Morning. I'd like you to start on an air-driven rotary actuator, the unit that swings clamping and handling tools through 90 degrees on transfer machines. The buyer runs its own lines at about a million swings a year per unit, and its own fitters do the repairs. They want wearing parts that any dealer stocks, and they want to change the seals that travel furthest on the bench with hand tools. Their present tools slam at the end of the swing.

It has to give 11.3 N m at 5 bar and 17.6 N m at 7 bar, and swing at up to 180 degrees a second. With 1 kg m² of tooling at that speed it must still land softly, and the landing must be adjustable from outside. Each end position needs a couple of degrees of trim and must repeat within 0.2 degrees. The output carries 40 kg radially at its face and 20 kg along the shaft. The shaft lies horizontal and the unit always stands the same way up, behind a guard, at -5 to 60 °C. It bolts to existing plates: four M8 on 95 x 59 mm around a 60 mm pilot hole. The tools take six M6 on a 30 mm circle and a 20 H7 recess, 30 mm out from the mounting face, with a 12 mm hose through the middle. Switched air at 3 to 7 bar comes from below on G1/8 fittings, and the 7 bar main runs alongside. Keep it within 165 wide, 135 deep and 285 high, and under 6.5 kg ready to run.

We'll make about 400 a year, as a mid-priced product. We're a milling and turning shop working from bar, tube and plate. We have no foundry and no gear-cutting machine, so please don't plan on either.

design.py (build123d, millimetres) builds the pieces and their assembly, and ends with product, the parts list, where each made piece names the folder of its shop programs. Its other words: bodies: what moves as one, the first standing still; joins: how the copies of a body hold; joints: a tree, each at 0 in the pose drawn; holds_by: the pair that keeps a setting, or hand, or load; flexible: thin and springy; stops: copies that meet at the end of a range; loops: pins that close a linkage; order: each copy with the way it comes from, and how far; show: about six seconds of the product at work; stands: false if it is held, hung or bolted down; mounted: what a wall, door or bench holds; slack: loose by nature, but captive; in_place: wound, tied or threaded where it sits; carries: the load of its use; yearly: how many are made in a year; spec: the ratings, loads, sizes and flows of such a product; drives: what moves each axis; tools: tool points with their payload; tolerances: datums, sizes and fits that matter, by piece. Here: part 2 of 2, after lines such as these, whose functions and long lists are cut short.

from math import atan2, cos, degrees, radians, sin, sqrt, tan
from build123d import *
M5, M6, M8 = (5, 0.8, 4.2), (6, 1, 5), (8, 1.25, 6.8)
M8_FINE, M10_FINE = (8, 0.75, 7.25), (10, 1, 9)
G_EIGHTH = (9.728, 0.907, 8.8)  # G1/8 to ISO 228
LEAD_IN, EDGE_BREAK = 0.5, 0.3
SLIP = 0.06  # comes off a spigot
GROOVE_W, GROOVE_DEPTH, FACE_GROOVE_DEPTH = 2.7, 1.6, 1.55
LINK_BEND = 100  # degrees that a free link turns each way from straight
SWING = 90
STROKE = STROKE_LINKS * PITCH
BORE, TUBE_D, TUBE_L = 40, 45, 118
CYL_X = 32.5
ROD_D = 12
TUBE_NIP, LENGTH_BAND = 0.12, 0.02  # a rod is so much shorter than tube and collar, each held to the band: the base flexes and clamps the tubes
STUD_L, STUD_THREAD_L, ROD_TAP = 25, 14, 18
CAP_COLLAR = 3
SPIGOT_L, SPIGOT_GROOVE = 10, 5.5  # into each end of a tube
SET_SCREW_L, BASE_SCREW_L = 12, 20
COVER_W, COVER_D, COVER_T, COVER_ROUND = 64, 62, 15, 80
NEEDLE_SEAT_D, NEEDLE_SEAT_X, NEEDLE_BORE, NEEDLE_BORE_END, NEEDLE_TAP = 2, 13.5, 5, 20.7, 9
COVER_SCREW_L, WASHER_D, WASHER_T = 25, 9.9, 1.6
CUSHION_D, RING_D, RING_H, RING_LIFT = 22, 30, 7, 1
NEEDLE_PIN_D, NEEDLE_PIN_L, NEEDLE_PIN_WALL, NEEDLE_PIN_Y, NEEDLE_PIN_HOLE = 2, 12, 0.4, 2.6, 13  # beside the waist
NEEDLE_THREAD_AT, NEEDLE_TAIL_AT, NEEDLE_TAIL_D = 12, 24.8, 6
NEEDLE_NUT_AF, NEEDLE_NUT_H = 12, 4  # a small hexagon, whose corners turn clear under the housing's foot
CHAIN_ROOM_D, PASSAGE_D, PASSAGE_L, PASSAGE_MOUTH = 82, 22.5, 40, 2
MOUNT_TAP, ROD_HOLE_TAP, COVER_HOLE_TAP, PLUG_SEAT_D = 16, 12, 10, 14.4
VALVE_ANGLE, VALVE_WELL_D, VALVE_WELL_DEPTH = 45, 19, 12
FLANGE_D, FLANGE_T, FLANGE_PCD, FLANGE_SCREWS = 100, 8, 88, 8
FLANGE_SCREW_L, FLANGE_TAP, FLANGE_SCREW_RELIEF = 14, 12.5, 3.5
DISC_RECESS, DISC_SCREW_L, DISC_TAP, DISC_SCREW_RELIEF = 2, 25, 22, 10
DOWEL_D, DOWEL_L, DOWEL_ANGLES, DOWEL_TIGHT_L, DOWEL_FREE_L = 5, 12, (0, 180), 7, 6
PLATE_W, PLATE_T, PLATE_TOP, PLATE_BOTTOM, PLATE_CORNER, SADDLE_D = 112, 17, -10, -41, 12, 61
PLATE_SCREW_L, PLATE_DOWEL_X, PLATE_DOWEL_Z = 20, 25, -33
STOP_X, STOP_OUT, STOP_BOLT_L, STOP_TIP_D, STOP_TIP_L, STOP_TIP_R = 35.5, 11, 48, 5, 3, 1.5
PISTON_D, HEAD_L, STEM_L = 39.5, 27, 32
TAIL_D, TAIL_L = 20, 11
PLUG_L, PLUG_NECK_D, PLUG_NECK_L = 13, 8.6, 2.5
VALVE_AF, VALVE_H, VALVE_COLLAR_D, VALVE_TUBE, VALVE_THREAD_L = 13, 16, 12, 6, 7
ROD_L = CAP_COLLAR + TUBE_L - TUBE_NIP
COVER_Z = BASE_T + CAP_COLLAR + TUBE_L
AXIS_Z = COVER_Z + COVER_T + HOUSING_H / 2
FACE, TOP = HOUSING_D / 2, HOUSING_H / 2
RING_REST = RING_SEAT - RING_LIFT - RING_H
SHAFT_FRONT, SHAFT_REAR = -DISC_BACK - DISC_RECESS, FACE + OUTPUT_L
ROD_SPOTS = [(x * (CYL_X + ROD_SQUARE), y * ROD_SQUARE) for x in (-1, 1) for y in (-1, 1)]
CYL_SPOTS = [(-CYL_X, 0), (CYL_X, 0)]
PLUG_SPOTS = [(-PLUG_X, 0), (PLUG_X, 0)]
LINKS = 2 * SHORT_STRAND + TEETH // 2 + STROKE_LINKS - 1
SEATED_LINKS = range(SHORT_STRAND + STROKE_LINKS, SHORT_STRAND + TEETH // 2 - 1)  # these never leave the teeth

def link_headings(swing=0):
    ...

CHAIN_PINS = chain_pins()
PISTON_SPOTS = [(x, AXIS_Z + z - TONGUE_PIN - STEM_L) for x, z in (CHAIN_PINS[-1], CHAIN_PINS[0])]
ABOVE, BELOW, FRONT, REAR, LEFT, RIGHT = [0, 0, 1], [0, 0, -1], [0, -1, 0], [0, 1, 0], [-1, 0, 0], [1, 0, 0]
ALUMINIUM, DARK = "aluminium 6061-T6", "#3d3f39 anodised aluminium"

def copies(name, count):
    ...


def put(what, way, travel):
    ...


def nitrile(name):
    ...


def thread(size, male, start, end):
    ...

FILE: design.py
def held_length(d, length, register):
    """Between two ring faces of a turned piece, over any coat; the register is a point on the diameter that centres it."""
    r = d / 2 - 2 * LEAD_IN
    return {"datums": [[r, 0, 0], register], "features": [{"at": [r, 0, length], "place": LENGTH_BAND}]}


CHECK_VALVE = {"bought": "check valve G1/8 with 6 mm push-in fitting and sealed thread, 20 bar", "material": "brass", "finish": "nickel"}
CHAIN = {"bought": "roller chain No. 40 (08A-1), 19 pitches, with a connecting link at each end", "material": "steel", "finish": "blackened steel"}
LINK_COPIES = ["Connecting link-2", *[f"Chain {'inner' if k % 2 else 'outer'} link-{(k + 1) // 2}" for k in range(1, LINKS - 1)], "Connecting link-1"]
FREE_LINKS = [*range(SEATED_LINKS[0]), *range(LINKS - 1, SEATED_LINKS[-1], -1)]
PLATE_DOWELS, SIDES = ["Dowel-3", "Dowel-4"], ("left", "right")
SHOW_STEPS, SHOW_SWING_SECONDS = 8, 2.5
RELIEF_BAR = 15  # the relief valve starts to open; a pad charged to 7 bar at -5 C and warmed to 60 C reaches 14.3
WARM_OIL_BAR = 16.5  # the relief valve is fully open
CUSHION_BAR = WARM_OIL_BAR + 20  # under a cushion ring, as 1 kg m2 comes in at full speed and 7 bar


def pin_place(k):
    return [CHAIN_PINS[k][0], 0, AXIS_Z + CHAIN_PINS[k][1]]


def link_below(k):
    return k - 1 if k < SEATED_LINKS[0] else k + 1


def link_hinge(k):
    below = link_below(k)
    on = {-1: "right piston", LINKS: "left piston"}.get(below, f"link {below + 1}")
    headings = {-1: 90, **dict(enumerate(link_headings())), LINKS: 270}
    bent = round(headings[k] - headings[below])
    return {"name": f"chain pin {k + 1}", "type": "hinge", "on": on, "moves": f"link {k + 1}", "at": pin_place(max(k, below)),
            "axis": FRONT, "range": [-LINK_BEND - bent, LINK_BEND - bent], "limp": True}


def show_step(step):
    """The shaft turns, the chain winds on at one side of the sprocket as it leaves the other, and a cushion ring shuts before each stop."""
    swing = SWING * (1 - abs(step / SHOW_STEPS - 1))
    rings = {f"{side} ring lift": RING_LIFT if k * SHOW_STEPS - step in (1, 2) else 0 for k, side in enumerate(SIDES, 1)}
    turned = [now - drawn for now, drawn in zip(link_headings(swing), link_headings())]
    pins = {f"chain pin {k + 1}": round(turned[k] - turned[link_below(k)], 3) for k in FREE_LINKS if 0 < k < LINKS - 1}
    return {"move": {"swing": swing, **pins, **rings}, "seconds": SHOW_SWING_SECONDS / SHOW_STEPS, "steady": True}


def piston_body(k):
    return [f"{name}-{k}" for name in ("Piston", "Piston packing", "Wear ring", "Ring magnet", "Magnet holder", "Snap ring")]


def cover_steps(k, outward):
    return [
        {"group": f"needle {k}", "steps": [{"put": [f"Cushion needle-{k}"]}, put(f"Needle O-ring-{k}", [-v for v in outward], 10)]},
        {"group": f"cover {k}", "steps": [{"put": [f"Rod cover-{k}"]}, put(f"Cover O-ring-{k}", ABOVE, 10), put(f"Tube O-ring-{k}", BELOW, 10),
                                          put(f"Cushion ring-{k}", BELOW, 20), put(f"Retaining ring-{k}", BELOW, 10), put(f"@needle {k}", outward, 25),
                                          put(f"Needle stop pin-{k}", BELOW, 25), put(f"Needle nut-{k}", outward, 15)]},
        put(f"@cover {k}", BELOW, 60),
    ]


def cylinder_steps(k):
    return [
        {"group": f"piston {k}", "steps": [{"put": [f"Piston-{k}"]}, put(f"Piston packing-{k}", ABOVE, 60), put(f"Wear ring-{k}", BELOW, 25),
                                           put(f"Ring magnet-{k}", BELOW, 15), put(f"Magnet holder-{k}", BELOW, 15), put(f"Snap ring-{k}", BELOW, 10)]},
        put(f"@piston {k}", BELOW, 60),  # the shaft is first swung until this end of the chain hangs below its cover
        {"put": [f"Connecting link-{k}"], "in_place": "opened"},  # its pins go in from the side, then loose plate and clip go on
        {"group": f"cap {k}", "steps": [{"put": [f"End cap-{k}"]}, put(f"Tube O-ring-{k + 2}", ABOVE, 10)]},
        put(f"Cylinder tube-{k}", BELOW, 125),  # the piston is first swung up, so that cover and cushion ring back and centre it
        put(f"@cap {k}", BELOW, 20),
    ]


def stop_steps(k):
    return [{"group": f"stop {k}", "steps": [{"put": [f"Stop bolt-{k}"]}, put(f"Stop nut-{k}", ABOVE, 45)]}, put(f"@stop {k}", BELOW, 45)]


product = {
    "name": "Chain-type pneumatic rotary actuator, 40 mm bore, 90 degrees",
    "yearly": 400,
    "pieces": {
        "Housing": {"folder": "housing", "material": ALUMINIUM, "finish": DARK,
                    "threads": [*[thread(M10_FINE, False, [x, y, TOP - FACE_GROOVE_DEPTH], [x, y, CHAIN_ROOM_D / 2]) for x, y in PLUG_SPOTS],
                                *[thread(M6, False, [x, y, -TOP], [x, y, ROD_HOLE_TAP - TOP]) for x, y in ROD_SPOTS]]},
        "Bearing flange": {"folder": "bearing_flange", "material": ALUMINIUM, "finish": DARK},
        "Sprocket shaft": {"folder": "sprocket_shaft", "material": "steel C45", "finish": "nickel"},
        "Stop disc": {"folder": "stop_disc", "material": "steel C45", "finish": "nickel"},
        "Stop plate": {"folder": "stop_plate", "material": "steel C45", "finish": "#40423c blackened steel",
                       "threads": [thread(M8, False, [x, PLATE_BOTTOM, STOP_OUT], [x, PLATE_TOP, STOP_OUT]) for x in (-STOP_X, STOP_X)]},
        "Rod cover": {"folder": "rod_cover", "material": ALUMINIUM, "finish": DARK,
                      "threads": [thread(M8_FINE, False, [COVER_W / 2, 0, COVER_T / 2], [COVER_W / 2 - NEEDLE_TAP, 0, COVER_T / 2])]},
        "Cushion needle": {"folder": "cushion_needle", "material": "stainless steel 303", "finish": "stainless steel",
                           "threads": [thread(M8_FINE, True, [0, 0, NEEDLE_THREAD_AT], [0, 0, NEEDLE_TAIL_AT])]},
        "Cushion ring": {"folder": "cushion_ring", "material": "phosphor bronze", "finish": "bronze"},
        "Piston": {"folder": "piston", "material": "aluminium 7075-T6", "finish": "#8c8a80 anodised aluminium"},
        "Magnet holder": {"folder": "magnet_holder", "material": ALUMINIUM, "finish": "aluminium"},
        "Cylinder tube": {"folder": "cylinder_tube", "material": "aluminium 6063-T6", "finish": "#dededa anodised aluminium"},
        "End cap": {"folder": "end_cap", "material": ALUMINIUM, "finish": DARK},
        "Tie rod": {"folder": "tie_rod", "material": "free-cutting steel 11SMnPb30", "finish": "chrome",
                    "threads": [thread(M6, True, [0, 0, ROD_L + STUD_L], [0, 0, ROD_L + STUD_L - STUD_THREAD_L])]},
        "Base plate": {"folder": "base_plate", "material": ALUMINIUM, "finish": DARK},
        "Oil plug": {"folder": "oil_plug", "material": "free-cutting steel 11SMnPb30", "finish": "nickel",
                     "threads": [thread(M10_FINE, True, [0, 0, -PLUG_NECK_L], [0, 0, -PLUG_L])]},
        "Label": {"folder": "label", "material": "PET", "finish": "white plastic"},
        "Bearing inner ring": {"bought": "deep-groove ball bearing 6009, 45 x 75 x 16", "material": "bearing steel 100Cr6", "finish": "steel", "grams": 125},
        "Bearing outer ring": {"bought": "deep-groove ball bearing 6009, 45 x 75 x 16", "material": "bearing steel 100Cr6", "finish": "steel", "grams": 120},
        "Chain inner link": CHAIN,
        "Chain outer link": CHAIN,
        "Connecting link": CHAIN,
        "Shaft packing": nitrile("U-cup rod seal 45 x 55 x 6, NBR"),
        "Piston packing": nitrile("double-acting hydraulic piston seal 40 x 32 x 6, NBR 90 Shore A, 63 bar"),
        "Wear ring": {"bought": "split guide ring 40 x 37 x 9.5", "material": "acetal (POM)", "finish": "white plastic", "flexible": True},
        "Ring magnet": {"bought": "bonded ferrite ring magnet 38 x 28 x 4", "material": "ferrite", "finish": "#4a3b2e plastic", "grams": 8},
        "Snap ring": {"bought": "circlip DIN 471 20 x 1.2", "material": "spring steel", "finish": "blackened steel", "flexible": True},
        "Retaining ring": {"bought": "snap ring without ears for a 32 mm bore, DIN 472 groove", "material": "spring steel", "finish": "blackened steel", "flexible": True},
        "Needle stop pin": {"bought": f"slotted spring pin ISO 8752 {NEEDLE_PIN_D} x {NEEDLE_PIN_L}", "material": "spring steel", "finish": "blackened steel"},
        "Flange O-ring": nitrile("ORING 76x2"),
        "Cover O-ring": nitrile("ORING 42x2"),
        "Tube O-ring": nitrile("ORING 36x2"),
        "Plug O-ring": nitrile("ORING 10x2"),
        "Needle O-ring": nitrile("ORING 3.5x1"),
        "Check valve": {**CHECK_VALVE, "grams": 13, "threads": [thread(G_EIGHTH, True, [0, 0, 0], [0, 0, -VALVE_THREAD_L])]},
        "Valve poppet": {**CHECK_VALVE, "grams": 1},
        "Relief valve": {"bought": f"relief valve G1/8 with sealed thread, for oil and air, set to {RELIEF_BAR} bar and fully open at {WARM_OIL_BAR} bar",
                         "material": "brass", "finish": "nickel", "grams": 20, "threads": [thread(G_EIGHTH, True, [0, 0, 0], [0, 0, -VALVE_THREAD_L])]},
        "Stop bolt": {"bought": "socket-head stop bolt M8 x 45 with knurled head and a hardened, rounded 3 mm point", "material": "steel", "finish": "nickel", "grams": 24,
                      "threads": [thread(M8, True, [0, 0, 0], [0, 0, STOP_TIP_L - STOP_BOLT_L])]},
        "Stop nut": {"bought": "ISO4032 M8", "finish": "nickel"},
        "Needle nut": {"bought": f"thin hexagon lock nut M8 x 0.75, {NEEDLE_NUT_AF} across flats, {NEEDLE_NUT_H} high", "material": "steel", "finish": "nickel",
                       "threads": [thread(M8_FINE, False, [0, 0, 0], [0, 0, NEEDLE_NUT_H])]},
        "Flange screw": {"bought": f"ISO4762 M5x{FLANGE_SCREW_L}", "finish": "nickel"},
        "Cover screw": {"bought": f"ISO4762 M6x{COVER_SCREW_L}", "finish": "nickel"},
        "Cover washer": {"bought": "spring lock washer DIN 7980 M6", "material": "spring steel", "finish": "nickel"},
        "Disc screw": {"bought": f"ISO4762 M6x{DISC_SCREW_L}", "finish": "nickel"},
        "Base screw": {"bought": f"ISO4762 M6x{BASE_SCREW_L}", "finish": "nickel"},
        "Plate screw": {"bought": f"ISO4762 M8x{PLATE_SCREW_L}", "finish": "nickel"},
        "Set screw": {"bought": f"ISO4026 M6x{SET_SCREW_L}"},
        "Dowel": {"bought": f"ISO2338 {DOWEL_D}x{DOWEL_L}"},
    },
    "tolerances": {
        "Tie rod": held_length(ROD_D, ROD_L, [ROD_D / 2, 0, ROD_L / 2]),
        "Cylinder tube": held_length(TUBE_D, TUBE_L, [BORE / 2, 0, TUBE_L / 2]),
        "End cap": held_length(TUBE_D, CAP_COLLAR, [(BORE - SLIP) / 2, 0, CAP_COLLAR + SPIGOT_GROOVE / 2]),
    },
    "bodies": {
        "frame": ["Housing-1"],
        "output": ["Sprocket shaft-1", "Stop disc-1", *copies("Bearing inner ring", 2), *copies("Dowel", 2), *copies("Disc screw", 4),
                   *[LINK_COPIES[k] for k in SEATED_LINKS]],  # these three links only lie in the teeth, kept there by the chain's pull
        **{f"link {k + 1}": [LINK_COPIES[k]] for k in FREE_LINKS},
        "left piston": piston_body(1),
        "right piston": piston_body(2),
        "left cushion ring": ["Cushion ring-1"],
        "right cushion ring": ["Cushion ring-2"],
    },
    "joins": [
        *[[ring, "Sprocket shaft-1", "press"] for ring in copies("Bearing inner ring", 2)],
        *[[pin, "Sprocket shaft-1", "press"] for pin in copies("Dowel", 2)],
        *[[pin, "Stop plate-1", "press"] for pin in PLATE_DOWELS],
        *[[f"Needle stop pin-{k}", f"Rod cover-{k}", "press"] for k in (1, 2)],
        ["Label-1", "Housing-1", "glue"],
    ],
    # Stop bolts (about 3 degrees each way) and needles (2.5 turns from seat to stop pin) are screws too; here they stand set and locked by their nuts
    "joints": [
        {"name": "swing", "type": "hinge", "on": "frame", "moves": "output", "at": [0, 0, AXIS_Z], "axis": REAR, "range": [0, SWING]},
        {"name": "left stroke", "type": "slide", "on": "frame", "moves": "left piston", "at": [-CYL_X, 0, PISTON_SPOTS[0][1]], "axis": ABOVE, "range": [0, STROKE]},
        {"name": "right stroke", "type": "slide", "on": "frame", "moves": "right piston", "at": [CYL_X, 0, PISTON_SPOTS[1][1]], "axis": BELOW, "range": [0, STROKE]},
        # A cushion ring is loose in its room, 1 mm each way, until the stem centres it
        *[{"name": f"{side} ring lift", "type": "slide", "on": "frame", "moves": f"{side} cushion ring", "at": [x, y, COVER_Z + RING_REST], "axis": ABOVE,
           "range": [0, RING_LIFT], "holds_by": "load", "slack": True} for side, (x, y) in zip(SIDES, CYL_SPOTS)],
        *[link_hinge(k) for k in FREE_LINKS],
    ],
    "stops": [{"joint": "swing", "at": 0, "between": ["Stop disc-1", "Stop bolt-1"]},
              {"joint": "swing", "at": SWING, "between": ["Stop disc-1", "Stop bolt-2"]},
              *[{"joint": f"{side} ring lift", "at": lift, "between": [f"Cushion ring-{k}", f"{stop}-{k}"]}
                for k, side in enumerate(SIDES, 1) for lift, stop in ((0, "Retaining ring"), (RING_LIFT, "Rod cover"))]],
    "loops": [{"between": [f"link {SEATED_LINKS[0]}", "output"], "at": pin_place(SEATED_LINKS[0]), "axis": FRONT},
              {"between": [f"link {SEATED_LINKS[-1] + 2}", "output"], "at": pin_place(SEATED_LINKS[-1] + 1), "axis": FRONT}],
    # Supply: air at 3 to 7 bar, switched to the two G1/8 ports; nothing electric. Rated at 5 bar, peak at 7.
    # The check valve hangs on the 7 bar line ahead of the ports' regulator and soft start: the pad is charged first, and at 5 bar leaves 250 N in the idle strand.
    "drives": [{"joint": "swing", "by": ["Cylinder tube-2", "Piston-2"], "rated": 11.3, "peak": 17.6, "speed": 180, "brake": False}],
    "tools": [{"on": "Sprocket shaft-1", "at": [0, SHAFT_REAR, AXIS_Z], "payload_kg": 40}],  # the rated radial load, balanced about the axis
    # Tie rods, and screws that have no nut or spring washer, take threadlocker. The disc's screws, class 12.9 at 14 N m, carry the torque by friction.
    "order": [
        {"put": ["Housing-1"]},
        put("Shaft packing-1", REAR, 75),
        {"group": "shaft", "steps": [{"put": ["Sprocket shaft-1"]}, put(["Bearing inner ring-1", "Bearing outer ring-1"], FRONT, 40),
                                     put(copies("Dowel", 2), FRONT, 15)]},
        put("@shaft", REAR, 90),
        # The rear is still open: the chain goes up the left passage, its first link onto the dimpled tooth, and the shaft winds it in
        {"put": LINK_COPIES[1:-1], "in_place": "threaded"},
        put(["Bearing inner ring-2", "Bearing outer ring-2"], REAR, 60),  # pressed by its inner ring, with the shaft's front end on a hollow anvil
        put("Flange O-ring-1", REAR, 45),
        {"group": "flange", "steps": [{"put": ["Bearing flange-1"]}, put("Shaft packing-2", FRONT, 12)]},
        put("@flange", REAR, 45),
        put(copies("Flange screw", FLANGE_SCREWS), REAR, 25),
        *cover_steps(1, LEFT),
        *cover_steps(2, RIGHT),
        put(copies("Cover washer", 4), BELOW, 30),
        put(copies("Cover screw", 4), BELOW, 50),
        *cylinder_steps(1),
        *cylinder_steps(2),
        put(copies("Tie rod", 4), BELOW, 160),
        put("Base plate-1", BELOW, 20),
        put(copies("Base screw", 4), BELOW, 25),
        put(copies("Set screw", 2), FRONT, 20),
        put("Stop disc-1", FRONT, 15),
        put(copies("Disc screw", 4), FRONT, 35),
        {"group": "plate", "steps": [{"put": ["Stop plate-1"]}, put(PLATE_DOWELS, REAR, 15)]},
        put("@plate", FRONT, 25),
        put(copies("Plate screw", 2), FRONT, 30),
        *stop_steps(1),
        *stop_steps(2),
        put("Relief valve-1", [-sin(radians(VALVE_ANGLE)), 0, cos(radians(VALVE_ANGLE))], 25),
        # The check valve's port is the level hole: oil stands just under its inner edge, any more is sucked off there, and 17 cm3 of air remain.
        # 170 cm3 of ISO VG 32 oil go in through one plug hole while the other vents; the oil is no piece
        put(["Check valve-1", "Valve poppet-1"], [sin(radians(VALVE_ANGLE)), 0, cos(radians(VALVE_ANGLE))], 25),
        put(copies("Plug O-ring", 2), ABOVE, 10),
        put(copies("Oil plug", 2), ABOVE, 15),
        put("Label-1", RIGHT, 15),
    ],
    "show": [show_step(step) for step in range(1, 2 * SHOW_STEPS + 1)],
    "stands": False,
    "mounted": ["Housing-1"],  # bolted by the four M8 holes of its rear face to a machine, whose guard keeps fingers from the lugs
    "carries": [{"on": ["Sprocket shaft-1"], "newtons": 392}, {"on": ["Sprocket shaft-1"], "newtons": 196, "way": REAR}],
    "spec": {
        "grams": 5500,
        "size": [148, None, 256],
        "mates": [["End cap-1", "G1/8"], ["End cap-2", "G1/8"], ["Sprocket shaft-1", "PCD 30"], ["Housing-1", "M8"]],
        "loads": [{"joint": "swing", "newton_metres": 17.6}, {"in": "Housing-1", "bar": WARM_OIL_BAR},
                  *[{"in": copy, "bar": CUSHION_BAR} for copy in copies("Cylinder tube", 2) + copies("Rod cover", 2)]],
        "flows": [
            *[{"of": "air", "bar": 7, "in": [x, 0, 1], "out": [x, 0, z - HEAD_L - TAIL_L - 1], "bore": 4} for x, z in PISTON_SPOTS],
            {"of": "oil", "bar": WARM_OIL_BAR, **{end: [x, BORE / 2 - 4, z + 3] for end, (x, z) in zip(("in", "out"), PISTON_SPOTS)}},
        ],
    },
}
